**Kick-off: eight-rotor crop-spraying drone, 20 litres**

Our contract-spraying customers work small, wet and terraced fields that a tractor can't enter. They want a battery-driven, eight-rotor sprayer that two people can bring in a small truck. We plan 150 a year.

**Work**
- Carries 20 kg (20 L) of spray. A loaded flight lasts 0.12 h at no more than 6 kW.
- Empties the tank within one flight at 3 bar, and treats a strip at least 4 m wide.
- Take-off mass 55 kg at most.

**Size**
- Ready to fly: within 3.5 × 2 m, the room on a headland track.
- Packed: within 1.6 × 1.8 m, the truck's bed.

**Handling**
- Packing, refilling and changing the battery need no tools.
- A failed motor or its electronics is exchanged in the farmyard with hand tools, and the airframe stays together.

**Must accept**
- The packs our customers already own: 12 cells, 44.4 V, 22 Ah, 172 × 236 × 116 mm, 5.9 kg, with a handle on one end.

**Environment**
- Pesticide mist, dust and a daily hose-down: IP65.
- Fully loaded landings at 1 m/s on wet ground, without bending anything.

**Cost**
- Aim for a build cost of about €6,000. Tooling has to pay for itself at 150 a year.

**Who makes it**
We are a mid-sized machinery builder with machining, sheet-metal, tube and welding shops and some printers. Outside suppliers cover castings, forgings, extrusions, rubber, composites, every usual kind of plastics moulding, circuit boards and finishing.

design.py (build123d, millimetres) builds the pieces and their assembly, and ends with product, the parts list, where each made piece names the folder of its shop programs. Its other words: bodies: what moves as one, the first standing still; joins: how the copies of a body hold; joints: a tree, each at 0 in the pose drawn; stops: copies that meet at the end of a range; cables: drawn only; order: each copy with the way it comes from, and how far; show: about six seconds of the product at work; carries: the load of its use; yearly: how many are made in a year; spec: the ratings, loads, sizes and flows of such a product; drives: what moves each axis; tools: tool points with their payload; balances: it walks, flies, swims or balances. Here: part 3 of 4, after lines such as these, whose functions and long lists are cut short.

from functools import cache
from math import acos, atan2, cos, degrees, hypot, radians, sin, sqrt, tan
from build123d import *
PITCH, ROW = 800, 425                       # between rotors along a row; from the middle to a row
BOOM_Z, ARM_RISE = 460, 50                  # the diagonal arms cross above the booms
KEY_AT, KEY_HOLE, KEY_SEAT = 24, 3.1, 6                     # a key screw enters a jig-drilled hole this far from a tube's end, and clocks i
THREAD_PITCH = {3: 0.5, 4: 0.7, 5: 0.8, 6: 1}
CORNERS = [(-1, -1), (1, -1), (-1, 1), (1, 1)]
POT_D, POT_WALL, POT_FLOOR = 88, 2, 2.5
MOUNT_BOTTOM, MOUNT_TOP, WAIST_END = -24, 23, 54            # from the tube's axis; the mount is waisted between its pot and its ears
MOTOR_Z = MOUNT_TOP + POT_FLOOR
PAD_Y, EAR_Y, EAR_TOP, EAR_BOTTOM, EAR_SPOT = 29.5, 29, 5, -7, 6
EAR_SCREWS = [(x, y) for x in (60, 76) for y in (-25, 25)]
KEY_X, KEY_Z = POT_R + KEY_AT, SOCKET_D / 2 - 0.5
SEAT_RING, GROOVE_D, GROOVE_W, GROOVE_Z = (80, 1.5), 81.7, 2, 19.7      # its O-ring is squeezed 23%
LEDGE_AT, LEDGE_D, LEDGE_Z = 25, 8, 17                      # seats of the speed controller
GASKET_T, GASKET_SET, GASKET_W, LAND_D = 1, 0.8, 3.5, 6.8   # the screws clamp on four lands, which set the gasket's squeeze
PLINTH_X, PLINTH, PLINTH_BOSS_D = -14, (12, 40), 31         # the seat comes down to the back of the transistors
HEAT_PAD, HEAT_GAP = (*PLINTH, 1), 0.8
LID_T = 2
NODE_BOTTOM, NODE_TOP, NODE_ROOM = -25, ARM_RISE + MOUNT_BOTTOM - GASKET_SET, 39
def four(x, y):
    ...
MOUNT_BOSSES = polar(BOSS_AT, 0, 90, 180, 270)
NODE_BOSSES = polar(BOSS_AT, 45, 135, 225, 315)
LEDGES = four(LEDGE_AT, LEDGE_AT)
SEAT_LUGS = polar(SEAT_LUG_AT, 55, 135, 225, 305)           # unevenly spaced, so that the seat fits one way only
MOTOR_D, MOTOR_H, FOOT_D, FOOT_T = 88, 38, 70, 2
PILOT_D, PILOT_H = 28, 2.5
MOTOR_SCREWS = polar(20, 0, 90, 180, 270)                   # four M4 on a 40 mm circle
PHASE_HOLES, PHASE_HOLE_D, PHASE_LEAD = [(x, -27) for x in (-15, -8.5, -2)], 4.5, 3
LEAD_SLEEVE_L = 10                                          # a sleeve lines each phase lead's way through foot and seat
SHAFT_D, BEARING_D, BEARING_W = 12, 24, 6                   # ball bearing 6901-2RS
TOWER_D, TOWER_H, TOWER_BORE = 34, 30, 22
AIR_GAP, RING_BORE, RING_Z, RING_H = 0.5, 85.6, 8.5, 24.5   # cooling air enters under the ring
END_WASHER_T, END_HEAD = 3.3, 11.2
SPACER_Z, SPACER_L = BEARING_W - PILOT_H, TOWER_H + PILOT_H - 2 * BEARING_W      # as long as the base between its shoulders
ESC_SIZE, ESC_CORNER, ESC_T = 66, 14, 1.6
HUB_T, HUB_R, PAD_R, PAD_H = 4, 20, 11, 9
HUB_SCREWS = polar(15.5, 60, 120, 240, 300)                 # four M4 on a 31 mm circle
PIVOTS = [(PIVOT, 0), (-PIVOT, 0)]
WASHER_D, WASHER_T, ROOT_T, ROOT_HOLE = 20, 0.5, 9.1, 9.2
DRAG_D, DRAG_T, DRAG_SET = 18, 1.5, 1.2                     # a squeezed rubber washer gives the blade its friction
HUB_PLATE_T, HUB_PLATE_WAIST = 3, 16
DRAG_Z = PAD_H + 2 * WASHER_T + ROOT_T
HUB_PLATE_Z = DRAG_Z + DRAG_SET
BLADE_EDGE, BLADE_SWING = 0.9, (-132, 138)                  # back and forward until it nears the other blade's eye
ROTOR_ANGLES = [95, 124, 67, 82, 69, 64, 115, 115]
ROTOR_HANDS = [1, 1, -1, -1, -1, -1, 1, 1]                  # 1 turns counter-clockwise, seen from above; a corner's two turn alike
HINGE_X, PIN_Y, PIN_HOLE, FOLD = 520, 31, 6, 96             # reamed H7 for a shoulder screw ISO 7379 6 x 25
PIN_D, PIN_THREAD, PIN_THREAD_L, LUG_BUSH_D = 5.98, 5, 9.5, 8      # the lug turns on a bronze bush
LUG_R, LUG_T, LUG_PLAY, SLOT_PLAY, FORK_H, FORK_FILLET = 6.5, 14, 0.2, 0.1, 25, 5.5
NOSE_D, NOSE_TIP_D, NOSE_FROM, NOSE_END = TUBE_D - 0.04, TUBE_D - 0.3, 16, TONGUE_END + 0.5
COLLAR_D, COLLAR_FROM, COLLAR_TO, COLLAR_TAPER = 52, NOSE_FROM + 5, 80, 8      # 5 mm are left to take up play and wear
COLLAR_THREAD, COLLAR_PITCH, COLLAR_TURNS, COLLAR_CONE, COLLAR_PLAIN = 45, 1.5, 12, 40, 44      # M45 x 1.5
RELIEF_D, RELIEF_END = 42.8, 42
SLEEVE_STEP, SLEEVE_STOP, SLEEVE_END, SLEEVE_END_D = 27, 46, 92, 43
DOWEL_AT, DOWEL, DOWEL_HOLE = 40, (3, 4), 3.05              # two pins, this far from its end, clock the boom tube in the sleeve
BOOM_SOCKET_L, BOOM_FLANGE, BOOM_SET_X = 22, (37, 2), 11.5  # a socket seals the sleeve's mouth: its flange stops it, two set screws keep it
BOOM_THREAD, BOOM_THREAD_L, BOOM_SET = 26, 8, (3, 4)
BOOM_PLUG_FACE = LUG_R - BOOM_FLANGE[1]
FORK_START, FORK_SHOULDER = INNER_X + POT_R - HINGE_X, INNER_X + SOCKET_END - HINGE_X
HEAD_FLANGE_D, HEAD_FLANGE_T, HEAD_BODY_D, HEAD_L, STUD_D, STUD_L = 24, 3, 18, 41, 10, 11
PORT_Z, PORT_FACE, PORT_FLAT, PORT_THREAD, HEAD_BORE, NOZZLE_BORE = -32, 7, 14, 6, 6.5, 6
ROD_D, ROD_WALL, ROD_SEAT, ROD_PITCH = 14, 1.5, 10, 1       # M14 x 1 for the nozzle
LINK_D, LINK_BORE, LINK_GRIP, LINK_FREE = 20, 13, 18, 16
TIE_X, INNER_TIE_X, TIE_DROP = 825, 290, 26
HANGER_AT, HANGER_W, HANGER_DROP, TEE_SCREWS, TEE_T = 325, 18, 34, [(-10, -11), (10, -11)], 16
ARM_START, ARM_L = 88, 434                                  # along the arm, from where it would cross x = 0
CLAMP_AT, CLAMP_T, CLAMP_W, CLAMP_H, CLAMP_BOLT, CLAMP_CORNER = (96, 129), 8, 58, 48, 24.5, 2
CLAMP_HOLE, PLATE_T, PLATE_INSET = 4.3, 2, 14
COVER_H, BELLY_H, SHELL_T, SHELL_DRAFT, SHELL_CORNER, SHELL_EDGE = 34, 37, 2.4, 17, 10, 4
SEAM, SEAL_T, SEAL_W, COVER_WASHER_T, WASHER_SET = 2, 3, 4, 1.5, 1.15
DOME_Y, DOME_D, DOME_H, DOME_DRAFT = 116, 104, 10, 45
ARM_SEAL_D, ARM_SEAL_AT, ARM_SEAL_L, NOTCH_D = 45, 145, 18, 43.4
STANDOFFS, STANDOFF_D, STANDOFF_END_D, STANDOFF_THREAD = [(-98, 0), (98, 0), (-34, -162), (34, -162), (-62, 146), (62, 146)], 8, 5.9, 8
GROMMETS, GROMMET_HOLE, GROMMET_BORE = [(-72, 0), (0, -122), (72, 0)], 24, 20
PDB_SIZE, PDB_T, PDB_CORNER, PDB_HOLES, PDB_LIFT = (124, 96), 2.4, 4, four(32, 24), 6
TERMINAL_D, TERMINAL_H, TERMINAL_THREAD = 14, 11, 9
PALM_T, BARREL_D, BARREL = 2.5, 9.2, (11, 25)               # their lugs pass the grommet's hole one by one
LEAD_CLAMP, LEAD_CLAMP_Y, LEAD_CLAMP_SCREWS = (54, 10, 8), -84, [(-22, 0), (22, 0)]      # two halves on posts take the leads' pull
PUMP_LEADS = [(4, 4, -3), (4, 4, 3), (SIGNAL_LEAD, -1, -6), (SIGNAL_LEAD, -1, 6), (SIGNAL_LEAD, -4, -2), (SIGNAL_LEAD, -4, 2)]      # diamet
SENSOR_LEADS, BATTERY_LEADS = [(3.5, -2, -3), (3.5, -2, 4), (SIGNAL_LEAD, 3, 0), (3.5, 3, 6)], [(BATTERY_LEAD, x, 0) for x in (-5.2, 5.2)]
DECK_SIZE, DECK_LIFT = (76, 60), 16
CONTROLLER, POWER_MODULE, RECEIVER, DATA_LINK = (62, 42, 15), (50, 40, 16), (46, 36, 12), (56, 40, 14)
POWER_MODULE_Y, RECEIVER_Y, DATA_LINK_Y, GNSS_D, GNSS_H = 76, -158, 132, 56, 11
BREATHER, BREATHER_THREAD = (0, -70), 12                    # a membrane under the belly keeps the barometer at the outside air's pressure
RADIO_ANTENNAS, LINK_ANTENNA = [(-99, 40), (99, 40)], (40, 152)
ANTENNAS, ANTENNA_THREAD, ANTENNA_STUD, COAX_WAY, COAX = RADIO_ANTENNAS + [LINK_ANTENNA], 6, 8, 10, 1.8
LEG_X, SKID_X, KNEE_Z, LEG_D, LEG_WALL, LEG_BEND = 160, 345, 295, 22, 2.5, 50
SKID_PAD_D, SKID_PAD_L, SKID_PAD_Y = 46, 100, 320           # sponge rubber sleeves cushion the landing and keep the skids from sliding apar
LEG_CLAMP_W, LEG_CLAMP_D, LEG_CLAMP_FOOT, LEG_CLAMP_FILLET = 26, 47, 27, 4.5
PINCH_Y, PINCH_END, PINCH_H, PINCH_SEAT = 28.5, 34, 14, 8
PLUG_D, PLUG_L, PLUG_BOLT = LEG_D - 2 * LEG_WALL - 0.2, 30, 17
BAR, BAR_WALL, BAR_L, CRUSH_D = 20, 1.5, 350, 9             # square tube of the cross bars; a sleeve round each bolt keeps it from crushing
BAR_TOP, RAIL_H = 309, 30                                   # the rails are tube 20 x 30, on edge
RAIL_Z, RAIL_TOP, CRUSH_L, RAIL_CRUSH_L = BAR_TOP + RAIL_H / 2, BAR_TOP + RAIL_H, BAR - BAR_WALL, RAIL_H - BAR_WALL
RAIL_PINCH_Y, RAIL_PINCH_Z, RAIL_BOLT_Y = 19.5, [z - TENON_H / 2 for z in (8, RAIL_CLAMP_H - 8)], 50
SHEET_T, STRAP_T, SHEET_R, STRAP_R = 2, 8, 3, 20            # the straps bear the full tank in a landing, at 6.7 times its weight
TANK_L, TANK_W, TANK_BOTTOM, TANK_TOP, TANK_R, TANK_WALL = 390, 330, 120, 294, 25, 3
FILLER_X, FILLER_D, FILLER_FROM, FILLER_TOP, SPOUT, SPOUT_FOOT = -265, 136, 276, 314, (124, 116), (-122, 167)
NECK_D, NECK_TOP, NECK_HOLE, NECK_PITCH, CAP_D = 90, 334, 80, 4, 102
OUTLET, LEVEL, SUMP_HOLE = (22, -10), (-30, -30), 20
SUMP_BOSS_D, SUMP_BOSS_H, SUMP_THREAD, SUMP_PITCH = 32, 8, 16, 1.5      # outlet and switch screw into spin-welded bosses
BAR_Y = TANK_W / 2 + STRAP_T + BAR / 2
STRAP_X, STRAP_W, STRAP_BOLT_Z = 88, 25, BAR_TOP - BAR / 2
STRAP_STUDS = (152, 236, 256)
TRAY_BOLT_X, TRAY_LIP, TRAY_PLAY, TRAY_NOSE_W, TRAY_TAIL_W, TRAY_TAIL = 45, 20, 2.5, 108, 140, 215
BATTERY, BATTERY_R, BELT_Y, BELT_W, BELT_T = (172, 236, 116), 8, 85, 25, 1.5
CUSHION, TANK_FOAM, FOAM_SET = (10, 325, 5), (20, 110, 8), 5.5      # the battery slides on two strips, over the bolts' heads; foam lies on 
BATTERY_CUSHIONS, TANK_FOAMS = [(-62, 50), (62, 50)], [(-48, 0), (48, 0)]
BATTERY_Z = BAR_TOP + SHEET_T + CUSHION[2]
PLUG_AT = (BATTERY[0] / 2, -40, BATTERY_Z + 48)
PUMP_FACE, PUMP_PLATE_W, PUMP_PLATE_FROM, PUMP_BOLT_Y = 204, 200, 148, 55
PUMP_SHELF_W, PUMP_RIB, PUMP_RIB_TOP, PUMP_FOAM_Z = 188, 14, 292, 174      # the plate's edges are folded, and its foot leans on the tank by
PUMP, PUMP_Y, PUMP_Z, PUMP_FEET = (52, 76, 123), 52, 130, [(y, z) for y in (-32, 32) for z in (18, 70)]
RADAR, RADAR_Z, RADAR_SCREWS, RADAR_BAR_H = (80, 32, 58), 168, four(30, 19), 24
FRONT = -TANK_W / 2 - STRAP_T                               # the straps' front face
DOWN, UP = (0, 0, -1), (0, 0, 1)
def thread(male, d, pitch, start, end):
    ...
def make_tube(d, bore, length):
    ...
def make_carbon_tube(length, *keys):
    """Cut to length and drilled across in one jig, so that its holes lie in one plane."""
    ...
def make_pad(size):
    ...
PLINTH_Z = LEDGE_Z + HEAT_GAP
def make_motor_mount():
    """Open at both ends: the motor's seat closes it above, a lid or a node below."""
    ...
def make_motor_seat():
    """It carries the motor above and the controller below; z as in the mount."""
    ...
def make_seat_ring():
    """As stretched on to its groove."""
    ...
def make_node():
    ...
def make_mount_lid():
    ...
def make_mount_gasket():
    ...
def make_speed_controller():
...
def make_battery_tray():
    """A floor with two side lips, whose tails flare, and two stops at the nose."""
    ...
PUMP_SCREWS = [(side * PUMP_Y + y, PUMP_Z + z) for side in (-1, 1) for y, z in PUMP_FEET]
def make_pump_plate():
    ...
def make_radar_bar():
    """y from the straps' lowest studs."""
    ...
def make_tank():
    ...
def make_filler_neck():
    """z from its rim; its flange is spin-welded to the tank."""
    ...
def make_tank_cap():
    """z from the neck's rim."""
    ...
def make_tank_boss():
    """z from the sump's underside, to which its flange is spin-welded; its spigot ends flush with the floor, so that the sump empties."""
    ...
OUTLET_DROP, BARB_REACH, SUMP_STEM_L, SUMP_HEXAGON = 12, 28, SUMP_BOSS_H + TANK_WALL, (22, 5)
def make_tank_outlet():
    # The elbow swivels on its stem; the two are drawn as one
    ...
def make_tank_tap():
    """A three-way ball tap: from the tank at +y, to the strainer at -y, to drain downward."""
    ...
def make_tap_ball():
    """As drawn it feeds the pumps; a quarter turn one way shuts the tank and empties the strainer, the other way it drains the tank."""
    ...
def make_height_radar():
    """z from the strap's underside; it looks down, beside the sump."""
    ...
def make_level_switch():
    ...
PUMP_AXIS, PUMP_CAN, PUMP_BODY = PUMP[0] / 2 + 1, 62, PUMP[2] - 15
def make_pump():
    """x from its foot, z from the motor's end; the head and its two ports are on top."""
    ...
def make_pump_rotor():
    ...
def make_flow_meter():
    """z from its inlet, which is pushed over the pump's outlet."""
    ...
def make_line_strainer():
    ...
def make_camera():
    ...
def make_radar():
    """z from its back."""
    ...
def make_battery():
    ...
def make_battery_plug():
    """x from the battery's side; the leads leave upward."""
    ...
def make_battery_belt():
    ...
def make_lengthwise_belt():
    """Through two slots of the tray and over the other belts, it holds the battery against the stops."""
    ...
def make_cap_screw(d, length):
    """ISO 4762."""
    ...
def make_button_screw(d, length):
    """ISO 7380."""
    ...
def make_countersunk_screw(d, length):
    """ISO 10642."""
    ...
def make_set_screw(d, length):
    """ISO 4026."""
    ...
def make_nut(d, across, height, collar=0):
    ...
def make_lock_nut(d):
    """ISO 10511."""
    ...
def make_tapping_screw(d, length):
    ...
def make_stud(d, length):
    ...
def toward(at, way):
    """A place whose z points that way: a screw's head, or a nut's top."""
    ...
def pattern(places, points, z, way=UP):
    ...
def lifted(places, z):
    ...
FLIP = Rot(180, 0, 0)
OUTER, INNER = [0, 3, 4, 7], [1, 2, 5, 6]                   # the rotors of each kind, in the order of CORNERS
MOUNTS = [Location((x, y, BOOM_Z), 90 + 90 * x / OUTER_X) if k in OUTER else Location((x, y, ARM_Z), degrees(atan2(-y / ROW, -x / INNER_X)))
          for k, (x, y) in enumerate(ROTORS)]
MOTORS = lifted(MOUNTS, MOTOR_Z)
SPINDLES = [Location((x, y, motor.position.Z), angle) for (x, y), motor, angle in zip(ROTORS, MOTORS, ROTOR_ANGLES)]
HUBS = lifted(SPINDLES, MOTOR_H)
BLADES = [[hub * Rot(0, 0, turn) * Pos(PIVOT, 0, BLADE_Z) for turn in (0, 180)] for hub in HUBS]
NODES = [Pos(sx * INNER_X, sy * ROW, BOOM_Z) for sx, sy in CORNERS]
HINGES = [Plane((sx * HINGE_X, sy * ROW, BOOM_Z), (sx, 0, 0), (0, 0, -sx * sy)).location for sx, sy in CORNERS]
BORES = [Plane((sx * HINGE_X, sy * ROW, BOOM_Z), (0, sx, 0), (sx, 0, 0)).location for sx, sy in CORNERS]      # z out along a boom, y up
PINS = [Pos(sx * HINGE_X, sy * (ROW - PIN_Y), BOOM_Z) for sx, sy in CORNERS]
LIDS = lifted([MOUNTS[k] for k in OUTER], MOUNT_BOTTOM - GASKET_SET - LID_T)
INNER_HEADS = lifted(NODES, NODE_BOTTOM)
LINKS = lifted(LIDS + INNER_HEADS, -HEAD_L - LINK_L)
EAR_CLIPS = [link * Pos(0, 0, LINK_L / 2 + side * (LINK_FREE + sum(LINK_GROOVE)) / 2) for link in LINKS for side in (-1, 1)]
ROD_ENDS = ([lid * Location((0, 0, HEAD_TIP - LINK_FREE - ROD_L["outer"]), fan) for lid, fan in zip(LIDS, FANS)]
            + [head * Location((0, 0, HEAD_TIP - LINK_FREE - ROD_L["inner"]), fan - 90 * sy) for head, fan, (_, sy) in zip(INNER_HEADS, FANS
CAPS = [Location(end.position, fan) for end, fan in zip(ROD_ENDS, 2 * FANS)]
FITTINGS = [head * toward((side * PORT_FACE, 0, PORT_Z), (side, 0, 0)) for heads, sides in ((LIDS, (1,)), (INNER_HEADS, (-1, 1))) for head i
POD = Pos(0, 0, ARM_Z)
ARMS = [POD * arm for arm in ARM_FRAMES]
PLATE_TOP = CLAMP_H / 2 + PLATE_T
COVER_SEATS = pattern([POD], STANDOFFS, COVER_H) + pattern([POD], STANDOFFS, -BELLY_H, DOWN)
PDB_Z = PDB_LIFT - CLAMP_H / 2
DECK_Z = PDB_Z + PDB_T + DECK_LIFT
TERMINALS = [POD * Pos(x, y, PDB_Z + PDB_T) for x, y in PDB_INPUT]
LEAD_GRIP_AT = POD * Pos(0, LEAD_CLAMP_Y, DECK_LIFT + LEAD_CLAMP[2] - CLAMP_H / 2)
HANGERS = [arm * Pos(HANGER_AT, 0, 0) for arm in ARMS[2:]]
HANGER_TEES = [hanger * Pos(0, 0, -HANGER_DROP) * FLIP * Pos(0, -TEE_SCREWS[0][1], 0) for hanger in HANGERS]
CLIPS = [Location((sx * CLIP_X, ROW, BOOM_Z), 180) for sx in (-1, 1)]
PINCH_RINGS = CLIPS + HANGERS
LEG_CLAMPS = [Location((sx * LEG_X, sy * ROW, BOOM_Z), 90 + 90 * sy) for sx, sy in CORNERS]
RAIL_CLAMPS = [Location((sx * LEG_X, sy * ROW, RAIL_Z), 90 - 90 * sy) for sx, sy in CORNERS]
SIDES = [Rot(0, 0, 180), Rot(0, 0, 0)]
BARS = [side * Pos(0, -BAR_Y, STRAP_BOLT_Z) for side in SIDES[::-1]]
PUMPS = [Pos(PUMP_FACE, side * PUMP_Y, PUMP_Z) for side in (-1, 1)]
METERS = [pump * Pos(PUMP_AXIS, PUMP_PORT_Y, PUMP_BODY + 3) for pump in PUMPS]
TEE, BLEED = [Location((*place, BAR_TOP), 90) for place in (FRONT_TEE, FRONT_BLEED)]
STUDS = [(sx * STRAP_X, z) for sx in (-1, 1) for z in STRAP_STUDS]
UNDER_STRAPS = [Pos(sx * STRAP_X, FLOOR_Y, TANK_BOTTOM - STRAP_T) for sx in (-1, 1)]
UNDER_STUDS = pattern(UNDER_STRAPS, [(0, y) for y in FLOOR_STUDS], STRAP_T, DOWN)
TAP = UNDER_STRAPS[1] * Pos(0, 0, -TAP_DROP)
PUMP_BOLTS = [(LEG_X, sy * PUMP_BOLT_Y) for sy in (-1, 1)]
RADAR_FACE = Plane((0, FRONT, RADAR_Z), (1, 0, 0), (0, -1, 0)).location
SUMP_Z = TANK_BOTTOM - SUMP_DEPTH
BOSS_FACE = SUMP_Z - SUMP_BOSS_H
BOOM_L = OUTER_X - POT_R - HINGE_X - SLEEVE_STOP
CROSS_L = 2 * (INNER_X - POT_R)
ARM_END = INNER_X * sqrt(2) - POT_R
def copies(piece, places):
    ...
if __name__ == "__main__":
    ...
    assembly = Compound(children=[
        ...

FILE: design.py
        *copies(make_lock_nut(4), pattern([POD], CLAMP_BOLTS, -PLATE_TOP, DOWN)),  # Arm nut
        *copies(make_carbon_tube(ARM_L, CLAMP_AT[1] - ARM_END + ARM_L, ARM_L - KEY_AT), [arm * Pos(ARM_END - ARM_L, 0, 0) * ALONG_X for arm in ARMS]),  # Arm tube
        *copies(make_button_screw(3, 8), pattern([POD], ARM_KEYS, PLATE_TOP)),  # Arm key screw
        *copies(make_arm_seal(), [arm * Pos(ARM_SEAL_AT, 0, 0) * ALONG_X for arm in ARMS]),  # Arm seal
        POD * make_pod_cover(),  # Pod cover-1
        POD * Rot(0, 180, 0) * make_pod_belly(),  # Pod belly-1
        *copies(make_side_seal(), [POD * side * Pos(0, 0, -SEAM / 2) for side in SIDES]),  # Side seal
        POD * Pos(0, 0, -SEAM / 2) * make_nose_seal(),  # Nose seal-1
        POD * Pos(0, 0, -SEAM / 2) * make_tail_seal(),  # Tail seal-1
        *copies(make_tube(7, 2.9, COVER_WASHER_T), lifted(COVER_SEATS, (WASHER_SET - COVER_WASHER_T) / 2)),  # Sealing washer
        *copies(make_button_screw(3, 8), lifted(COVER_SEATS, WASHER_SET)),  # Cover screw
        POD * Pos(*GROMMETS[0], -BELLY_H) * make_grommet(SENSOR_LEADS),  # Sensor grommet-1
        POD * Pos(*GROMMETS[1], -BELLY_H) * make_grommet(BATTERY_LEADS),  # Battery grommet-1
        POD * Pos(*GROMMETS[2], -BELLY_H) * make_grommet(PUMP_LEADS),  # Pump grommet-1
        POD * Pos(*BREATHER, -BELLY_H) * make_breather(),  # Breather-1
        POD * Pos(*BREATHER, SHELL_T - BELLY_H) * make_nut(BREATHER_THREAD, 18, 6),  # Breather nut-1
        *copies(make_antenna(10, 50), pattern([POD], RADIO_ANTENNAS, -BELLY_H)),  # Radio antenna
        POD * Pos(*LINK_ANTENNA, -BELLY_H) * make_antenna(12, 28),  # Link antenna-1
        *copies(make_nut(ANTENNA_THREAD, 10, 3), pattern([POD], ANTENNAS, SHELL_T - BELLY_H)),  # Antenna nut
        POD * Pos(0, 0, PDB_Z) * make_distribution_board(),  # Distribution board-1
        *copies(make_tube(6, 3.2, PDB_LIFT), pattern([POD], PDB_HOLES, -CLAMP_H / 2)),  # Board spacer
        *copies(make_nut(3, 5.5, DECK_LIFT), pattern([POD], PDB_HOLES, PDB_Z + PDB_T) + pattern([POD], LEAD_POSTS, -CLAMP_H / 2)),  # Deck post
        *copies(make_button_screw(3, 16), pattern([POD], PDB_HOLES, -PLATE_TOP, DOWN)),  # Board screw
        POD * Pos(0, 0, DECK_Z) * make_controller_deck(),  # Controller deck-1
        *copies(make_button_screw(3, 8), pattern([POD], PDB_HOLES, DECK_Z + PLATE_T) + pattern([POD], LEAD_POSTS, -PLATE_TOP, DOWN)),  # Deck screw
        *copies(make_power_terminal(), TERMINALS),  # Power terminal
        *copies(make_cable_lug(), lifted(TERMINALS, TERMINAL_H)),  # Cable lug
        *copies(make_cap_screw(6, 10), lifted(TERMINALS, TERMINAL_H + PALM_T)),  # Terminal screw
        *copies(make_lead_clamp(), [LEAD_GRIP_AT * FLIP, LEAD_GRIP_AT]),  # Lead clamp
        *copies(make_cap_screw(3, 25), pattern([LEAD_GRIP_AT], LEAD_CLAMP_SCREWS, LEAD_CLAMP[2])),  # Lead clamp screw
        POD * Pos(0, 0, DECK_Z + PLATE_T) * make_module(CONTROLLER, 7, 4),  # Flight controller-1
        POD * Pos(0, POWER_MODULE_Y, -CLAMP_H / 2) * make_module(POWER_MODULE, 1),  # Power module-1
        POD * Pos(0, RECEIVER_Y, -CLAMP_H / 2) * make_module(RECEIVER, 1),  # Radio receiver-1
        POD * Pos(0, DATA_LINK_Y, -CLAMP_H / 2) * make_module(DATA_LINK, 1),  # Data link-1
        POD * Pos(0, DOME_Y, PLATE_TOP) * make_satellite_receiver(),  # Satellite receiver-1

        *copies(make_motor_mount(), MOUNTS),  # Motor mount
        *copies(make_motor_seat(), MOUNTS),  # Motor seat
        *copies(make_seat_ring(), lifted(MOUNTS, GROOVE_Z + GROOVE_W / 2)),  # Seat ring
        *copies(make_cap_screw(4, 12), pattern(MOUNTS, SEAT_LUGS, MOTOR_Z)),  # Seat screw
        *copies(make_cap_screw(3, 12), pattern(MOUNTS, EAR_SCREWS, EAR_TOP)),  # Mount screw
        *copies(make_button_screw(3, 5), pattern(MOUNTS, [(KEY_X, 0)], KEY_Z) + pattern(NODES, [(-KEY_X, 0), (KEY_X, 0)], KEY_Z)),  # Key screw
        *copies(make_mount_gasket(), lifted(MOUNTS, MOUNT_BOTTOM - (GASKET_SET + GASKET_T) / 2)),  # Mount gasket
        *copies(make_speed_controller(), [mount * Pos(0, 0, LEDGE_Z) * FLIP for mount in MOUNTS]),  # Speed controller
        *copies(make_button_screw(3, 8), pattern(MOUNTS, LEDGES, LEDGE_Z - ESC_T, DOWN)),  # Controller screw
        *copies(make_pad(HEAT_PAD), [mount * Pos(PLINTH_X, 0, (LEDGE_Z + PLINTH_Z - HEAT_PAD[2]) / 2) for mount in MOUNTS]),  # Heat pad

        *copies(make_tube(PHASE_HOLE_D + 0.4, PHASE_LEAD - 0.1, LEAD_SLEEVE_L), pattern(MOTORS, PHASE_HOLES, FOOT_T, DOWN)),  # Lead sleeve
        *copies(make_motor_base(), MOTORS),  # Motor base
        *copies(make_cap_screw(4, 10), pattern(MOTORS, MOTOR_SCREWS, -POT_FLOOR, DOWN)),  # Motor screw
        *copies(make_stator_core(), MOTORS),  # Stator core
        *copies(make_stator_winding(), MOTORS),  # Stator winding
        *copies(make_tube(BEARING_D, 16.4, BEARING_W), [m * Pos(0, 0, z) for m in MOTORS for z in (-PILOT_H, TOWER_H - BEARING_W)]),  # Bearing outer ring
        *copies(make_tube(15.8, SHAFT_D, BEARING_W), [m * Pos(0, 0, z) for m in MOTORS for z in (-PILOT_H, TOWER_H - BEARING_W)]),  # Bearing inner ring
        *copies(make_motor_shaft(), SPINDLES),  # Motor shaft
        *copies(make_bearing_spacer(), lifted(SPINDLES, SPACER_Z)),  # Bearing spacer
        *copies(make_shaft_washer(), lifted(SPINDLES, -PILOT_H - END_WASHER_T)),  # Shaft washer
        *copies(make_countersunk_screw(5, 12), pattern(SPINDLES, [(0, 0)], -PILOT_H - END_WASHER_T, DOWN)),  # Shaft screw
        *copies(make_motor_bell(), SPINDLES),  # Motor bell
        *copies(make_flux_ring(), lifted(SPINDLES, RING_Z)),  # Flux ring
        *copies(make_magnet_set(), SPINDLES),  # Magnet set
        *copies(make_hub(), HUBS),  # Hub
        *copies(make_cap_screw(4, 10), pattern(HUBS, HUB_SCREWS, HUB_T)),  # Hub screw
        *copies(make_hub_plate(), lifted(HUBS, HUB_PLATE_Z)),  # Hub plate
        *copies(make_tube(WASHER_D, ROOT_HOLE, WASHER_T), [hub * Pos(x, y, z) for hub in HUBS for z in (PAD_H, DRAG_Z - WASHER_T) for x, y in PIVOTS]),  # Blade washer
        *copies(make_tube(DRAG_D, ROOT_HOLE, DRAG_T), pattern(HUBS, PIVOTS, DRAG_Z + (DRAG_SET - DRAG_T) / 2)),  # Drag washer
        *copies(make_pivot_bush(), pattern(HUBS, PIVOTS, PAD_H)),  # Pivot bush
        *copies(make_countersunk_screw(6, 35), pattern(HUBS, PIVOTS, 0, DOWN)),  # Blade bolt
        *copies(make_lock_nut(6), pattern(HUBS, PIVOTS, HUB_PLATE_Z + HUB_PLATE_T)),  # Blade nut
        *copies(make_blade_ccw(), [place for pair, hand in zip(BLADES, ROTOR_HANDS) if hand > 0 for place in pair]),  # Blade CCW
        *copies(make_blade_cw(), [place for pair, hand in zip(BLADES, ROTOR_HANDS) if hand < 0 for place in pair]),  # Blade CW

        *copies(make_node(), NODES),  # Node
        *copies(make_cap_screw(3, 12), pattern(NODES, EAR_SCREWS + [(-x, y) for x, y in EAR_SCREWS], EAR_TOP)),  # Node screw
        *copies(make_cap_screw(4, 60), pattern(NODES, NODE_BOSSES, NODE_BOTTOM, DOWN)),  # Node bolt
        *copies(make_carbon_tube(CROSS_L, KEY_AT, CROSS_L - KEY_AT), [Pos(-CROSS_L / 2, sy * ROW, BOOM_Z) * ALONG_X for sy in (-1, 1)]),  # Cross tube
        *copies(make_hinge_fork(), HINGES),  # Hinge fork
        *copies(make_hinge_sleeve(), HINGES),  # Hinge sleeve
        *copies(make_tube(LUG_BUSH_D + 0.03, PIN_HOLE + 0.02, LUG_T), lifted(PINS, -LUG_T / 2)),  # Lug bush
        *copies(make_cable_bush(), lifted(BORES, FORK_START)),  # Cable bush
        *copies(make_boom_socket(), lifted(BORES, BOOM_PLUG_FACE)),  # Boom socket
        *copies(make_set_screw(*BOOM_SET), [hinge * toward((BOOM_SET_X, 0, side * BOOM_SET_TOP), (0, 0, side)) for hinge in HINGES for side in (-1, 1)]),  # Socket screw
        *copies(make_boom_plug(), lifted(BORES, BOOM_PLUG_FACE)),  # Boom plug
        *copies(make_lock_collar(), HINGES),  # Lock collar
        *copies(make_hinge_pin(), lifted(PINS, FORK_H / 2)),  # Hinge pin
        *copies(make_lock_nut(PIN_THREAD), pattern(PINS, [(0, 0)], -FORK_H / 2, DOWN)),  # Hinge nut
        *copies(make_carbon_tube(BOOM_L, DOWEL_AT, BOOM_L - KEY_AT), [hinge * Pos(SLEEVE_STOP, 0, 0) * ALONG_X for hinge in HINGES]),  # Boom tube
        *copies(make_stud(*DOWEL), [hinge * toward((SLEEVE_STOP + DOWEL_AT, 0, side * (SLEEVE_END_D / 2 - 0.1)), (0, 0, -side)) for hinge in HINGES for side in (-1, 1)]),  # Boom dowel
        *copies(make_mount_lid(), LIDS),  # Mount lid
        *copies(make_button_screw(4, 12), pattern(LIDS, MOUNT_BOSSES, 0, DOWN)),  # Lid screw
        *copies(make_stowage_clip(), CLIPS),  # Stowage clip
        *copies(make_clip_strap(), CLIPS),  # Clip strap
        *copies(make_valve_hanger(), HANGERS),  # Valve hanger
        *copies(make_cap_screw(3, 16), [ring * toward((0, -PINCH_RING_EARS / 2, PINCH_RING_SCREW), (0, -1, 0)) for ring in PINCH_RINGS]),  # Ring screw
        *copies(make_lock_nut(3), [ring * toward((0, PINCH_RING_EARS / 2, PINCH_RING_SCREW), (0, 1, 0)) for ring in PINCH_RINGS]),  # Ring nut

        *copies(make_outer_rod_head(), LIDS),  # Outer rod head
        *copies(make_inner_rod_head(), INNER_HEADS),  # Inner rod head
        *copies(make_nut(STUD_D, 16, 5), lifted(LIDS, LID_T) + lifted(INNER_HEADS, POT_FLOOR)),  # Rod nut
        *copies(make_tube(LINK_D, LINK_BORE, LINK_L), LINKS),  # Rod link
        *copies(make_ear_clip(), EAR_CLIPS),  # Ear clip
        *copies(make_outer_drop_rod(), ROD_ENDS[:4]),  # Outer drop rod
        *copies(make_inner_drop_rod(), ROD_ENDS[4:]),  # Inner drop rod
        *copies(make_nozzle_body(), ROD_ENDS),  # Nozzle body
        *copies(make_nozzle_cap(), CAPS),  # Nozzle cap
        *copies(make_hose_fitting(), FITTINGS),  # Hose fitting
        *copies(make_hose_tie(), [Pos(sx * x, sy * ROW, BOOM_Z) for x in (TIE_X, INNER_TIE_X) for sx, sy in CORNERS]),  # Hose tie
        *copies(make_hose_tee(), [TEE, HANGER_TEES[1]]),  # Hose tee
        *copies(make_bleed_valve(), [HANGER_TEES[0], BLEED]),  # Bleed valve
        *copies(make_tapping_screw(2.9, 25), pattern(HANGER_TEES, TEE_SCREWS, TEE_T)),  # Hanger screw
        *copies(make_cap_screw(3, 25), pattern([TEE, BLEED], TEE_SCREWS, TEE_T)),  # Tee screw
        *copies(make_lock_nut(3), pattern([TEE, BLEED], TEE_SCREWS, -SHEET_T, DOWN)),  # Tee nut

        *copies(make_leg_clamp(), LEG_CLAMPS),  # Leg clamp
        *copies(make_cap_screw(4, 14), pattern(LEG_CLAMPS, [(0, PINCH_Y)], -PINCH_H / 2, DOWN)
                + [c * toward((PINCH_H / 2, RAIL_PINCH_Y, z), (1, 0, 0)) for c in RAIL_CLAMPS for z in RAIL_PINCH_Z]),  # Pinch screw
        *copies(make_leg(), SIDES),  # Leg
        *copies(make_tube(SKID_PAD_D, LEG_D, SKID_PAD_L), [toward((sx * SKID_X, sy * (SKID_PAD_Y - SKID_PAD_L / 2), SKID_PAD_D / 2), (0, sy, 0)) for sx, sy in CORNERS]),  # Skid sleeve
        *copies(make_button_screw(4, 30), [c * toward((0, -LEG_D / 2, -LEG_CLAMP_FOOT - PLUG_BOLT), (0, -1, 0)) for c in LEG_CLAMPS]),  # Leg bolt
        *copies(make_lock_nut(4), [c * toward((0, LEG_D / 2, -LEG_CLAMP_FOOT - PLUG_BOLT), (0, 1, 0)) for c in LEG_CLAMPS]),  # Leg nut
        *copies(make_rail(), [side * Pos(LEG_X, 0, RAIL_Z) for side in SIDES]),  # Rail
        *copies(make_rail_clamp(), RAIL_CLAMPS),  # Rail clamp
        *copies(make_button_screw(5, 30), [c * toward((BAR / 2, -RAIL_BOLT_Y, 0), (1, 0, 0)) for c in RAIL_CLAMPS]),  # Rail bolt
        *copies(make_lock_nut(5), [c * toward((-BAR / 2, -RAIL_BOLT_Y, 0), (-1, 0, 0)) for c in RAIL_CLAMPS]),  # Rail nut
        *copies(make_cross_bar(), BARS),  # Cross bar
        *copies(make_tube(CRUSH_D, 5.3, CRUSH_L), pattern(BARS, [(x, 0) for x in BAR_HOLES], -BAR / 2)
                + [bar * toward((sx * STRAP_X, -BAR / 2, 0), (0, 1, 0)) for bar in BARS for sx in (-1, 1)]),  # Crush sleeve
        *copies(make_tube(CRUSH_D, 5.3, RAIL_CRUSH_L), [Pos(x, y, BAR_TOP + BAR_WALL) for x, y in four(LEG_X, BAR_Y) + PUMP_BOLTS]),  # Rail sleeve
        *copies(make_button_screw(5, 60), [Pos(x, y, RAIL_TOP) for x, y in four(LEG_X, BAR_Y)]),  # Bar bolt
        *copies(make_button_screw(5, 40), [Pos(x, y, RAIL_TOP) for x, y in PUMP_BOLTS]),  # Plate bolt
        Pos(0, 0, BAR_TOP) * make_battery_tray(),  # Battery tray-1
        *copies(make_tank_strap(), [Pos(sx * STRAP_X, 0, 0) for sx in (-1, 1)]),  # Tank strap
        make_pump_plate(),  # Pump plate-1
        *copies(make_button_screw(5, 35), [Pos(x, y, BAR_TOP + SHEET_T) for x, y in four(TRAY_BOLT_X, BAR_Y)]
                + [toward((sx * STRAP_X, sy * (BAR_Y + BAR / 2), STRAP_BOLT_Z), (0, sy, 0)) for sx, sy in CORNERS]),  # Frame bolt
        *copies(make_lock_nut(5), [toward((x, y, BAR_TOP - BAR), DOWN) for x, y in four(TRAY_BOLT_X, BAR_Y)]
                + [toward((sx * STRAP_X, sy * TANK_W / 2, STRAP_BOLT_Z), (0, -sy, 0)) for sx, sy in CORNERS]
                + [toward((x, y, BAR_TOP - SHEET_T), DOWN) for x, y in PUMP_BOLTS]
                + [toward((x, y, BAR_TOP - BAR), DOWN) for x, y in four(LEG_X, BAR_Y)]),  # Frame nut

        make_tank(),  # Tank-1
        Pos(FILLER_X, 0, NECK_TOP) * make_filler_neck(),  # Filler neck-1
        Pos(FILLER_X, 0, NECK_TOP) * make_tank_cap(),  # Tank cap-1
        *copies(make_tank_boss(), [Pos(*OUTLET, SUMP_Z), Pos(*LEVEL, SUMP_Z)]),  # Tank boss
        Pos(*OUTLET, BOSS_FACE) * make_tank_outlet(),  # Tank outlet-1
        Pos(*LEVEL, BOSS_FACE) * make_level_switch(),  # Level switch-1
        TAP * make_tank_tap(),  # Tank tap-1
        TAP * make_tap_ball(),  # Tap ball-1
        *copies(make_pump(), PUMPS),  # Pump
        *copies(make_pump_rotor(), [pump * Pos(PUMP_AXIS, 0, 0) for pump in PUMPS]),  # Pump rotor
        *copies(make_button_screw(4, 8), [toward((PUMP_FACE - SHEET_T, y, z), (-1, 0, 0)) for y, z in PUMP_SCREWS]),  # Pump screw
        *copies(make_flow_meter(), METERS),  # Flow meter
        *copies(make_stud(4, 18), [toward((x, -TANK_W / 2, z), (0, -1, 0)) for x, z in STUDS] + UNDER_STUDS),  # Strap stud
        *copies(make_lock_nut(4), [toward((x, FRONT - (SHEET_T if z == STRAP_STUDS[0] else 3), z), (0, -1, 0)) for x, z in STUDS]
                + lifted(UNDER_STUDS, STRAP_T + 3)),  # Stud nut
        RADAR_FACE * Pos(0, STRAP_STUDS[0] - RADAR_Z, 0) * make_radar_bar(),  # Radar bar-1
        RADAR_FACE * Pos(0, 0, SHEET_T) * make_radar(),  # Radar-1
        *copies(make_button_screw(3, 8), pattern([RADAR_FACE], RADAR_SCREWS, 0, DOWN)),  # Radar screw
        UNDER_STRAPS[0] * make_height_radar(),  # Height radar-1
        Pos(-STRAP_X, FRONT, 0) * make_camera(),  # Camera-1
        Pos(STRAP_X, FRONT, 0) * make_line_strainer(),  # Line strainer-1
        *copies(make_pad(CUSHION), [Pos(x, y, BAR_TOP + SHEET_T) for x, y in BATTERY_CUSHIONS]),  # Cushion
        *copies(make_pad(TANK_FOAM), [Pos(x, y, BAR_TOP - TANK_FOAM[2]) for x, y in TANK_FOAMS]
                + [Pos(PUMP_FACE - SHEET_T - TANK_FOAM[2], 0, PUMP_FOAM_Z) * ALONG_X]),  # Tank foam
        Pos(0, 0, BATTERY_Z) * make_battery(),  # Battery-1
        Pos(*PLUG_AT) * make_battery_plug(),  # Battery plug-1
        *copies(make_battery_belt(), [Pos(0, sy * BELT_Y, BAR_TOP) for sy in (-1, 1)]),  # Battery belt
        Pos(0, 0, BAR_TOP) * make_lengthwise_belt(),  # Lengthwise belt-1
    ])


# ================================================================ the product
def named(piece, *numbers):
    return [f"{piece}-{n}" for n in numbers]


def every(piece, count):
    return named(piece, *range(1, count + 1))


def share(piece, k, each=1):
    """The copies of a piece that belong to unit k, counted from 0."""
    return named(piece, *range(k * each + 1, (k + 1) * each + 1))


def one(piece, k):
    return f"{piece}-{k + 1}"


def way(place, *direction):
    return tuple(round(a - b, 3) for a, b in zip(point(place, *direction), point(place, 0, 0, 0)))


def made(name, material, finish, **more):
    return {name: {"folder": name.lower().replace(" ", "_"), "material": material, "finish": finish, **more}}


def bought(name, what, finish=None, grams=None, **more):
    return {name: {"bought": what, **({"finish": finish} if finish else {}), **({"grams": round(grams, 1)} if grams else {}), **more}}


ALU, SHEET, BLACK, DARK, SHELL_GREY = "aluminium 6061-T6", "aluminium 5052-H32", "#24272b anodised", "black plastic", "#646b77 plastic"
PAINTED = "#24272b paint"
LAMINATE = "phenolic laminate"
NYLON = "PA6-GF30"
TUBE_GRAMS = 0.28                                           # a millimetre
STATOR = "wound stator 8118, 24 slots, 100 rpm/V, 44 V 40 A, varnished"
PUMP_UNIT = "brushless motor 44 V 60 W with diaphragm pump head, 5 L/min, 3.5 bar, IP67, with its controller"
BEARING = "sealed ball bearing 6901-2RS, 12 x 24 x 6"
TAP_UNIT = "three-way ball tap for 12 mm hose, T-port, with PTFE seats and mounting lug"
SUMP_STEM_THREAD = thread(True, SUMP_THREAD, SUMP_PITCH, (0, 0, 0), (0, 0, SUMP_STEM_L))
STANDARD = {"Arm bolt": "ISO4762 M4x60", "Arm nut": "ISO10511 M4", "Cover screw": "ISO7380 M3x8", "Board screw": "ISO7380 M3x16", "Deck screw": "ISO7380 M3x8",
            "Mount screw": "ISO4762 M3x12", "Controller screw": "ISO7380 M3x8", "Motor screw": "ISO4762 M4x10", "Hub screw": "ISO4762 M4x10", "Blade bolt": "ISO10642 M6x35",
            "Blade nut": "ISO7040 M6", "Key screw": "ISO7380 M3x5", "Arm key screw": "ISO7380 M3x8", "Boom dowel": "ISO2338 3x4", "Breather nut": "ISO4035 M12x1.5",
            "Antenna nut": "ISO4035 M6", "Shaft screw": "ISO10642 M5x12", "Rail bolt": "ISO7380 M5x30", "Rail nut": "ISO7040 M5", "Node screw": "ISO4762 M3x12",
            "Node bolt": "ISO4762 M4x60", "Hinge nut": "ISO7040 M5", "Lid screw": "ISO7380 M4x12", "Ring screw": "ISO4762 M3x16", "Ring nut": "ISO10511 M3",
            "Rod nut": "ISO4035 M10x1", "Hanger screw": "TAPPING 2.9x25", "Tee screw": "ISO4762 M3x25", "Tee nut": "ISO10511 M3", "Pinch screw": "ISO4762 M4x14",
            "Leg bolt": "ISO7380 M4x30", "Leg nut": "ISO10511 M4", "Bar bolt": "ISO7380 M5x60", "Frame bolt": "ISO7380 M5x35", "Frame nut": "ISO7040 M5",
            "Pump screw": "ISO7380 M4x8", "Strap stud": "STUD M4x18", "Stud nut": "ISO10511 M4", "Radar screw": "ISO7380 M3x8", "Seat screw": "ISO4762 M4x12",
            "Socket screw": "ISO4026 M3x4", "Terminal screw": "ISO4762 M6x10", "Lead clamp screw": "ISO4762 M3x25", "Plate bolt": "ISO7380 M5x40"}
PIECES = [
    *[made(name, ALU, BLACK) for name in ("Motor mount", "Motor seat", "Node", "Motor base", "Motor bell", "Hub", "Hub plate", "Arm clamp", "Leg clamp",
                                          "Rail clamp", "Rail", "Cross bar")],
    *[made(f"{kind} drop rod", ALU, BLACK, threads=[ROD_THREAD]) for kind in ("Outer", "Inner")],
    made("Hinge fork", ALU, "#3a3e44 anodised"),
    made("Hinge sleeve", ALU, "#3a3e44 anodised", threads=[thread(True, COLLAR_THREAD, COLLAR_PITCH, (RELIEF_END, 0, 0), (COLLAR_TO, 0, 0))]),
    made("Lock collar", ALU, "#454a52 anodised", threads=[thread(False, COLLAR_THREAD, COLLAR_PITCH, (COLLAR_PLAIN, 0, 0), (COLLAR_TO, 0, 0))]),
    made("Outer rod head", ALU, BLACK, threads=[STUD_THREAD]), made("Inner rod head", ALU, BLACK, threads=[STUD_THREAD]),
    made("Standoff", ALU, "#a3222a anodised"),
    made("Leg", ALU, PAINTED),                              # bent soft, then aged
    *[made(name, SHEET, BLACK) for name in ("Mount lid", "Tank strap", "Battery tray", "Pump plate", "Radar bar")],
    *[made(name, LAMINATE, "#222426 plastic") for name in ("Lower plate", "Upper plate", "Controller deck")],
    *[made(name, "stainless steel 303", "stainless steel") for name in ("Motor shaft", "Shaft washer", "Pivot bush")], made("Flux ring", "mild steel S235", PAINTED),
    made("Bearing spacer", ALU, "aluminium"),
    made("Blade CCW", NYLON, "#555b68 plastic"), made("Blade CW", NYLON, "#555b68 plastic"),
    made("Pod cover", "ASA", SHELL_GREY), made("Pod belly", "ASA", SHELL_GREY),
    *[made(name, "foam", "grey rubber") for name in ("Side seal", "Nose seal", "Tail seal")],        # closed-cell EPDM
    *[made(name, "rubber EPDM", "black rubber") for name in ("Mount gasket", "Cable bush")], made("Arm seal", "foam", "black rubber"),
    made("Stowage clip", "PA12", "#3a3e44 plastic"), made("Valve hanger", "PA12", DARK), made("Lead clamp", "PA12", DARK),
    made("Tank", "HDPE", "white plastic"),
    made("Distribution board", "FR4", "green"), made("Speed controller", "FR4", "green"),
    *[bought(name, what) for name, what in STANDARD.items()],
    *[bought(name, f"roll-wrapped carbon fibre tube 40 x 37, {length:.0f} long, drilled for its keys", "#383c41 plastic", TUBE_GRAMS * length, material="carbon fibre")
      for name, length in (("Arm tube", ARM_L), ("Cross tube", CROSS_L), ("Boom tube", BOOM_L))],
    bought("Stator core", STATOR, "#3f6b4f paint", 215, material="electrical steel M270-35A"), bought("Stator winding", STATOR, "copper", 105, material="copper"),
    bought("Magnet set", "rotor magnet set, 28 N42SH arcs in a cage", "nickel", 52),
    bought("Bearing outer ring", BEARING, "steel", 7, material="bearing steel 100Cr6"), bought("Bearing inner ring", BEARING, "steel", 4, material="bearing steel 100Cr6"),
    bought("Hinge pin", "shoulder screw ISO 7379 6 x 25, M5", "blackened steel", 9, material="alloy steel 42CrMo4",
           threads=[thread(True, PIN_THREAD, THREAD_PITCH[PIN_THREAD], (0, 0, -FORK_H), (0, 0, -FORK_H - PIN_THREAD_L))]),
    bought("Lug bush", "bronze plain bush 6 x 8 x 14", "bronze", 2.7, material="phosphor bronze"),
    bought("Boom socket", "flanged socket, 2 poles 60 A and 3 signal pins, IP67", DARK, 16, material="PA6", threads=[thread(False, BOOM_THREAD, 1, (0, 0, 0), (0, 0, BOOM_THREAD_L + 2))]),
    bought("Boom plug", "keyed plug with coupling ring M26 x 1, 2 poles 60 A and 3 signal pins, IP67", DARK, 16, material="PA6", threads=[thread(True, BOOM_THREAD, 1, (0, 0, 0), (0, 0, BOOM_THREAD_L))]),
    bought("Seat ring", "O-ring {} x {}".format(*SEAT_RING), "black rubber", 0.5, material="rubber EPDM"),
    bought("Rod link", f"braided spray hose 13 x 20, 20 bar, {LINK_L} long", "black rubber", 11, material="rubber EPDM"),
    bought("Ear clip", "stepless ear clip 21 x 7", "stainless steel", 2.4, material="stainless steel 304"),
    bought("Skid sleeve", "sponge rubber skid sleeve 22 x 46, 100 long", "black rubber", 20, material="foam"),
    bought("Power terminal", "solder-in power terminal M6, tinned, 320 A", "tin", 12, material="brass C360",
           threads=[thread(False, 6, 1, (0, 0, TERMINAL_H), (0, 0, TERMINAL_H - TERMINAL_THREAD))]),
    bought("Cable lug", "crimped tubular cable lug 25 mm2, M6, tinned", "tin", 9, material="copper"),
    bought("Clip strap", "hook-and-loop strap 10 mm", "black fabric", 1.5, material="fabric"),
    bought("Blade washer", "PTFE thrust washer 9.2 x 20 x 0.5", "white plastic", 0.3, material="PTFE"),
    bought("Drag washer", "rubber washer 9.2 x 18 x 1.5", "black rubber", 0.3, material="rubber EPDM"),
    bought("Heat pad", "insulating thermal gap pad 12 x 40 x 1, 6 W/mK", "grey rubber", 1.5, material="silicone"),
    bought("Lead sleeve", "silicone cable sleeve 2.9 x 4.9 x 10", "black rubber", 0.1, material="silicone"),
    bought("Board spacer", "nylon spacer 6 x 3.2 x 6", DARK, 0.2, material="PA6"),
    bought("Crush sleeve", "aluminium spacer 9 x 5.3 x 18.5", "aluminium", 2.1, material=ALU), bought("Rail sleeve", "aluminium spacer 9 x 5.3 x 28.5", "aluminium", 3.2, material=ALU),
    bought("Sealing washer", "sealing washer 2.9 x 7 x 1.5", "black rubber", 0.1, material="rubber EPDM"),
    bought("Deck post", "hexagon spacer M3 x 16, tapped through", "aluminium", 1, material=ALU, threads=[thread(False, 3, 0.5, (0, 0, 0), (0, 0, DECK_LIFT))]),
    *[bought(f"{name} grommet", f"split membrane grommet 24 mm, pierced for {len(leads)} leads", "black rubber", 2.2, material="rubber EPDM")
      for name, leads in (("Sensor", SENSOR_LEADS), ("Battery", BATTERY_LEADS), ("Pump", PUMP_LEADS))],
    bought("Flight controller", "flight controller 5 V 3 W with inertial sensors and barometer", "#2c2f33 paint", 85),
    bought("Power module", "power module, 24 to 75 V in, 5 V 3 A and 12 V 3 A out", "#2c2f33 paint", 45),
    bought("Radio receiver", "radio receiver 2.4 GHz 20 dBm, 5 V 1 W", DARK, 20), bought("Data link", "4G data link 5 V 2 W", "aluminium", 40),
    bought("Satellite receiver", "satellite receiver with compass, 5 V 0.5 W", "white plastic", 35),
    *[bought(name, f"{band} stub antenna with M6 stud and coaxial lead, IP67", DARK, 7, threads=[thread(True, ANTENNA_THREAD, 1, (0, 0, 0), (0, 0, ANTENNA_STUD))])
      for name, band in (("Radio antenna", "2.4 GHz"), ("Link antenna", "4G"))],
    bought("Breather", "membrane vent M12 x 1.5, IP67", DARK, 2, material="PA6", threads=[thread(True, BREATHER_THREAD, 1.5, (0, 0, 0), (0, 0, 9))]),
    bought("Nozzle body", "nozzle body with anti-drip check, M14 x 1 swivel nut", DARK, 22, material="PA6", threads=[thread(False, ROD_D, ROD_PITCH, (0, 0, 0), (0, 0, ROD_SEAT))]),
    bought("Nozzle cap", "four-way bayonet cap with flat fan tip 110-015", "#17a06e plastic", 6, material="acetal (POM)"),
    bought("Hose fitting", "push-in fitting 8 mm, M6", DARK, 5, threads=[thread(True, PORT_THREAD, 1, (0, 0, 0), (0, 0, -4.5))]),
    bought("Hose tie", "cable tie 4.8 x 250 with hose loop", DARK, 1.2, material="PA6"),
    bought("Hose tee", "push-in tee 8 mm", DARK, 14), bought("Bleed valve", "push-in bleed valve 8 mm", DARK, 18),
    bought("Filler neck", "spin-weld tank neck 90 mm", "white plastic", 38, material="HDPE", threads=[thread(True, NECK_D, NECK_PITCH, (0, 0, -17), (0, 0, 0))]),
    bought("Tank cap", "vented screw cap 90 mm with EPDM seal", "white plastic", 55, material="PP", threads=[thread(False, NECK_D, NECK_PITCH, (0, 0, -17), (0, 0, 0))]),
    bought("Tank boss", "spin-weld tank boss M16 x 1.5", "white plastic", 4, material="HDPE", threads=[thread(False, SUMP_THREAD, SUMP_PITCH, (0, 0, -SUMP_BOSS_H), (0, 0, TANK_WALL))]),
    bought("Tank outlet", "swivel elbow M16 x 1.5 for 12 mm hose, with face seal", DARK, 14, material="PP", threads=[SUMP_STEM_THREAD]),
    bought("Tank tap", TAP_UNIT, DARK, 20, material="PP"), bought("Tap ball", TAP_UNIT, DARK, 5, material="PP"),
    bought("Level switch", "empty-tank switch 5 V, M16 x 1.5, with face seal", DARK, 15, material="PP", threads=[SUMP_STEM_THREAD]),
    bought("Pump", PUMP_UNIT, DARK, 318, threads=[thread(False, 4, 0.7, (0, y, z), (8, y, z)) for y, z in PUMP_FEET]), bought("Pump rotor", PUMP_UNIT, "steel", 70),
    bought("Flow meter", "push-in turbine flow meter 5 V, 0.3 to 6 L/min", DARK, 25),
    bought("Line strainer", "line strainer, 50 mesh, 12 mm, twin outlet", DARK, 75, material="PP"),
    bought("Camera", "pilot's camera with lamp, 12 V 6 W, IP67", DARK, 95),
    bought("Radar", "obstacle radar 24 GHz, 12 V 2 W, IP67", DARK, 110, threads=[thread(False, 3, 0.5, (x, y, 0), (x, y, 8)) for x, y in RADAR_SCREWS]),
    bought("Height radar", "height radar 24 GHz, 0.5 to 30 m, 12 V 1.5 W, IP67", DARK, 45),
    bought("Battery", "lithium polymer battery 12S 44.4 V 22 Ah 25C in a hard case with handle, with protection and thermistor", "#2b3034 plastic", 5900),
    bought("Cushion", "self-adhesive rubber strip 10 x 5, 325 long", "black rubber", 18, material="rubber EPDM"),
    bought("Tank foam", "self-adhesive foam strip 20 x 8, 110 long", "black rubber", 2, material="foam"),
    bought("Battery plug", "anti-spark battery plug, 2 poles, 320 A", DARK, 90),
    bought("Battery belt", "hook-and-loop strap 25 mm", "black fabric", 18, material="fabric"),
    bought("Lengthwise belt", "hook-and-loop strap 25 mm, 850 long", "black fabric", 21, material="fabric"),
]

RIGHT_HANDED = [k for k, hand in enumerate(ROTOR_HANDS) if hand > 0]
LEFT_HANDED = [k for k, hand in enumerate(ROTOR_HANDS) if hand < 0]


def blades(k):
    return share("Blade CCW", RIGHT_HANDED.index(k), 2) if k in RIGHT_HANDED else share("Blade CW", LEFT_HANDED.index(k), 2)


def carrier(k):
    return f"boom {OUTER.index(k) + 1}" if k in OUTER else "frame"


def units(k, **each):
    return [copy for piece, count in each.items() for copy in share(piece.replace("_", " "), k, count)]


bodies, joints, joins, drives, stops = {"frame": ["Lower plate-1"]}, [], [], [], []


def laid_back(c):
    """Boom c's rotor square to the boom, and both its blades pointing at the hinge."""
    k, sx = OUTER[c], CORNERS[c][0]
    return {f"rotor {k + 1}": (90 - ROTOR_ANGLES[k]) * ROTOR_HANDS[k], f"blade {k + 1}a": 90 * sx * ROTOR_HANDS[k], f"blade {k + 1}b": -90 * sx * ROTOR_HANDS[k]}

# Stowed, the near booms lie on their stops at 96 degrees and the far ones at 84, where their clips snap over the near ones and are strapped shut.
for c, (hinge, k) in enumerate(zip(HINGES, OUTER)):
    boom, collar = f"boom {c + 1}", f"collar {c + 1}"
    bodies[boom] = (units(c, Hinge_sleeve=1, Lug_bush=1, Boom_socket=1, Socket_screw=2, Boom_plug=1, Boom_tube=1, Boom_dowel=2, Mount_lid=1, Lid_screw=4,
                          Outer_rod_head=1, Rod_nut=1, Rod_link=1, Ear_clip=2, Outer_drop_rod=1, Nozzle_body=1, Nozzle_cap=1, Hose_fitting=1, Hose_tie=1)
                    + units(k, Motor_mount=1, Motor_seat=1, Seat_ring=1, Seat_screw=4, Mount_screw=4, Key_screw=1, Mount_gasket=1, Speed_controller=1, Controller_screw=4, Heat_pad=1,
                            Lead_sleeve=3, Motor_base=1, Motor_screw=4, Stator_core=1, Stator_winding=1, Bearing_outer_ring=2)
                    + (units(c - 2, Stowage_clip=1, Clip_strap=1, Ring_screw=1, Ring_nut=1) if c > 1 else []))
    bodies[collar] = [one("Lock collar", c)]
    joints += [{"name": f"fold {c + 1}", "type": "hinge", "on": "frame", "moves": boom, "at": point(hinge, 0, PIN_Y, 0), "axis": way(hinge, 0, 0, 1), "range": [0, FOLD],
                "after": {collar: 360 * COLLAR_TURNS, **laid_back(c)}, "holds_by": [one("Lock collar", c), one("Hinge fork", c)]},
               {"name": collar, "type": "screw", "on": boom, "moves": collar, "at": point(hinge, COLLAR_PLAIN, 0, 0), "axis": way(hinge, 1, 0, 0),
                "pitch": COLLAR_PITCH, "range": [0, 360 * round((COLLAR_TO - NOSE_FROM) / COLLAR_PITCH + 1)], "comes_out": True}]      # off its thread, it stays on the boom
    stops += [{"joint": f"fold {c + 1}", "at": at, "between": [one("Hinge sleeve", c), one("Hinge fork", c)]} for at in (0, FOLD)]
    joins += [[one("Boom tube", c), one("Hinge sleeve", c), "glue"], [one("Skid sleeve", c), one("Leg", c % 2), "glue"], [one("Cable bush", c), one("Hinge fork", c), "press"],
              [one("Lug bush", c), one("Hinge sleeve", c), "press"], *[[dowel, one("Hinge sleeve", c), "glue"] for dowel in share("Boom dowel", c, 2)],
              [one("Motor mount", k), one("Boom tube", c), "clamp"], [one("Rail clamp", c), one("Leg", c % 2), "clamp"],
              [one("Motor mount", INNER[c]), one("Arm tube", c), "clamp"], [one("Node", c), one("Hinge fork", c), "clamp"],
              [one("Node", c), one("Cross tube", c // 2), "clamp"], [one("Leg clamp", c), one("Cross tube", c // 2), "clamp"],
              *[[clamp, one("Arm tube", c), "clamp"] for clamp in share("Arm clamp", c, 2)],
              [one("Hose tie", c), one("Boom tube", c), "tie"], [one("Hose tie", c + 4), one("Cross tube", c // 2), "tie"]]
    joins += [[one("Nozzle cap", n), one("Nozzle body", n), "press"] for n in (c, c + 4)]       # a quarter-turn bayonet on a gasket
    for n, kind in ((c, "Outer"), (c + 4, "Inner")):
        joins += [[one("Rod link", n), one(f"{kind} {end}", c), "press"] for end in ("rod head", "drop rod")] + [[clip, one("Rod link", n), "crimp"] for clip in share("Ear clip", n, 2)]

for k, spindle in enumerate(SPINDLES):
    rotor = f"rotor {k + 1}"
    bodies[rotor] = units(k, Motor_shaft=1, Bearing_inner_ring=2, Bearing_spacer=1, Shaft_washer=1, Shaft_screw=1, Motor_bell=1, Flux_ring=1, Magnet_set=1,
                          Hub=1, Hub_screw=4, Hub_plate=1, Blade_washer=4, Drag_washer=2, Pivot_bush=2, Blade_bolt=2, Blade_nut=2)
    joints.append({"name": rotor, "type": "hinge", "on": carrier(k), "moves": rotor, "at": point(spindle, 0, 0, TOWER_H / 2), "axis": (0, 0, ROTOR_HANDS[k])})
    drives.append({"joint": rotor, "by": [one("Stator core", k), one("Magnet set", k)], "rated": 2.5, "peak": 3.5, "speed": 4300 * 6})      # 27 A and 38 A; 4,300 rpm unloaded
    for letter, blade, place, washer in zip("ab", blades(k), BLADES[k], share("Blade washer", k, 4)):
        name = f"blade {k + 1}{letter}"
        bodies[name] = [blade]
        joints.append({"name": name, "type": "hinge", "on": rotor, "moves": name, "at": point(place, 0, 0, 0), "axis": (0, 0, ROTOR_HANDS[k]), "range": BLADE_SWING, "holds_by": [washer, blade]})
    joins += [*[[ring, one("Motor base", k), "press"] for ring in share("Bearing outer ring", k, 2)],       # with retaining compound, against a shoulder
              [one("Stator core", k), one("Motor base", k), "glue"], [one("Motor shaft", k), one("Motor bell", k), "press"], [one("Flux ring", k), one("Motor bell", k), "glue"],
              [one("Magnet set", k), one("Flux ring", k), "glue"],
              *[[sleeve, one("Motor base", k), "press"] for sleeve in share("Lead sleeve", k, 3)],
              [one("Heat pad", k), one("Motor seat", k), "glue"]]                                           # it sticks by its own tack

for n, pump in enumerate(PUMPS):
    name = f"pump {n + 1}"
    bodies[name] = [one("Pump rotor", n)]
    joints.append({"name": name, "type": "hinge", "on": "frame", "moves": name, "at": point(pump, PUMP_AXIS, 0, PUMP_CAN), "axis": UP})
    drives.append({"joint": name, "by": [one("Pump", n), one("Pump rotor", n)], "rated": 0.13, "peak": 0.25, "speed": 3500 * 6})
    joins += [[one("Flow meter", n), one("Pump", n), "press"],                                              # a stub of hose and two ear clips
              [one("Stowage clip", n), one("Boom tube", n + 2), "clamp"], [one("Clip strap", n), one("Stowage clip", n), "tie"], [one("Valve hanger", n), one("Arm tube", n + 2), "clamp"],
              [one("Battery belt", n), "Battery-1", "tie"], [one("Battery belt", n), "Battery tray-1", "tie"],      # drawn tight through a buckle
              *[[stud, one("Tank strap", n), "press"] for stud in share("Strap stud", n, 3) + share("Strap stud", n + 3, 2)]]      # clinched; the head, which sinks flush, is left off

bodies["cap"] = ["Tank cap-1"]
joints.append({"name": "cap", "type": "screw", "on": "frame", "moves": "cap", "at": (FILLER_X, 0, NECK_TOP), "axis": UP, "pitch": NECK_PITCH, "range": [0, 1800], "comes_out": True})
bodies["tap"] = ["Tap ball-1"]
joints.append({"name": "tap", "type": "hinge", "on": "frame", "moves": "tap", "at": point(TAP, 0, 0, 0), "axis": (1, 0, 0), "holds_by": ["Tank tap-1", "Tap ball-1"]})      # its seats grip the ball
RIM_SEALS = ["Side seal-1", "Side seal-2", "Nose seal-1", "Tail seal-1"]
LOW_MODULES = ["Power module-1", "Radio receiver-1", "Data link-1"]
POD_GROMMETS = ["Sensor grommet-1", "Battery grommet-1", "Pump grommet-1"]
joins += [*[[fitting, "Tank-1", "weld"] for fitting in ["Filler neck-1", *every("Tank boss", 2)]],          # spin welds
          *[[terminal, "Distribution board-1", "solder"] for terminal in every("Power terminal", 2)], ["Tank foam-3", "Pump plate-1", "glue"],
          ["Battery plug-1", "Battery-1", "press"],                                                         # two sprung pins, one for each pole
          ["Lengthwise belt-1", "Battery-1", "tie"], ["Lengthwise belt-1", "Battery tray-1", "tie"],
          ["Flight controller-1", "Controller deck-1", "glue"], ["Satellite receiver-1", "Upper plate-1", "glue"],
          *[[module, "Lower plate-1", "glue"] for module in LOW_MODULES],                                   # all five on foam tape, which is not drawn
          *[[strip, "Battery tray-1", "glue"] for strip in every("Cushion", 2) + every("Tank foam", 2)], *[[seal, "Pod belly-1", "glue"] for seal in RIM_SEALS],
          *[[one("Arm seal", c), one("Arm tube", c), "glue"] for c in range(4)],
          *[[grommet, "Pod belly-1", "snap"] for grommet in POD_GROMMETS]]
# Every screw in a tapped hole, and each rod nut, takes medium threadlocker, and the nozzles and the sump's fittings thread sealant. Motor feet, rod heads and the tubes' ends
# in their sockets are bedded in flange sealant. None of these has a thickness here


# ---------------------------------------------------------------- order of assembly
def put(what, side=None, travel=40, **more):
    return {"put": [what] if isinstance(what, str) else what, **({"from": side, "travel": travel} if side else {}), **more}


def group(name, *steps):
    return {"group": name, "steps": list(steps)}


def drive_steps(k):
    outer, inner = share("Bearing outer ring", k, 2), share("Bearing inner ring", k, 2)
    return [group(f"bell {k + 1}", put(one("Motor bell", k)), put(one("Motor shaft", k), UP, 50), put(one("Flux ring", k), DOWN, 50), put(one("Magnet set", k), DOWN, 50)),
            group(f"motor {k + 1}", put(one("Motor base", k)), put([outer[0], inner[0]], DOWN, 15), put(one("Bearing spacer", k), UP), put([outer[1], inner[1]], UP, 15),
                  put([one("Stator core", k), one("Stator winding", k)], UP), put(share("Lead sleeve", k, 3), DOWN, 15), put(f"@bell {k + 1}", UP, 60),
                  put(one("Shaft washer", k), DOWN, 15), put(one("Shaft screw", k), DOWN, 20)),
            group(f"drive {k + 1}", put(one("Motor seat", k)), put(one("Seat ring", k), DOWN, 15), put(f"@motor {k + 1}", UP, 20), put(share("Motor screw", k, 4), DOWN, 70),
                  put(one("Heat pad", k), DOWN, 55), put(one("Speed controller", k), DOWN, 50), put(share("Controller screw", k, 4), DOWN, 50)),
            put(f"@drive {k + 1}", UP, 60), put(share("Seat screw", k, 4), UP, 60)]


def rod_steps(c, kind, n, fittings):
    return [put(one(f"{kind} rod head", c), DOWN, 20), put(one("Rod nut", n), UP, 60), *[put(one("Hose fitting", f), way(FITTINGS[f], 0, 0, 1), 15) for f in fittings]]


def propeller_steps(k):
    washers = share("Blade washer", k, 4)
    return group(f"propeller {k + 1}", put(one("Hub", k)), put(share("Blade bolt", k, 2), DOWN), put(share("Pivot bush", k, 2), UP), put(washers[:2], UP), put(blades(k), UP),
                 put(washers[2:], UP), put(share("Drag washer", k, 2), UP), put(one("Hub plate", k), UP), put(share("Blade nut", k, 2), UP))


def ring_steps(n):
    return [put(one("Ring screw", n), way(PINCH_RINGS[n], 0, -1, 0), 30), put(one("Ring nut", n), way(PINCH_RINGS[n], 0, 1, 0), 15)]


order = [group("board", put("Distribution board-1"), put(every("Power terminal", 2), UP, 15)),
         put("Lower plate-1"), put(every("Board spacer", 4), UP), put("@board", UP), put(every("Board screw", 4), DOWN), put(every("Deck post", 6), UP), put(named("Deck screw", 5, 6), DOWN),
         put("Controller deck-1", UP), put(every("Deck screw", 4), UP), put("Flight controller-1", UP), put(LOW_MODULES, UP, 60),
         put(every("Standoff", len(STANDOFFS)), UP, 80), put(every("Arm clamp", 8), UP, 70)]
for c, arm in enumerate(ARMS):
    order += [put(one("Arm tube", c), way(arm, 1, 0, 0), 120), put(one("Arm seal", c), way(arm, 1, 0, 0), ARM_L)]
order += [put("Upper plate-1", UP), put(every("Arm key screw", 4), UP), put(every("Arm bolt", 16), UP, 80), put(every("Arm nut", 16), DOWN), put("Satellite receiver-1", UP)]
for n in range(2):
    order += [put(one("Valve hanger", n), way(ARMS[n + 2], 1, 0, 0), 240), *ring_steps(n + 2), put(("Bleed valve-1", "Hose tee-2")[n], DOWN), put(share("Hanger screw", n, 2), DOWN)]
for c, k in enumerate(INNER):
    order += [put(one("Motor mount", k), way(ARMS[c], 1, 0, 0), 60), put(one("Key screw", k), UP), put(one("Mount gasket", k), DOWN)]
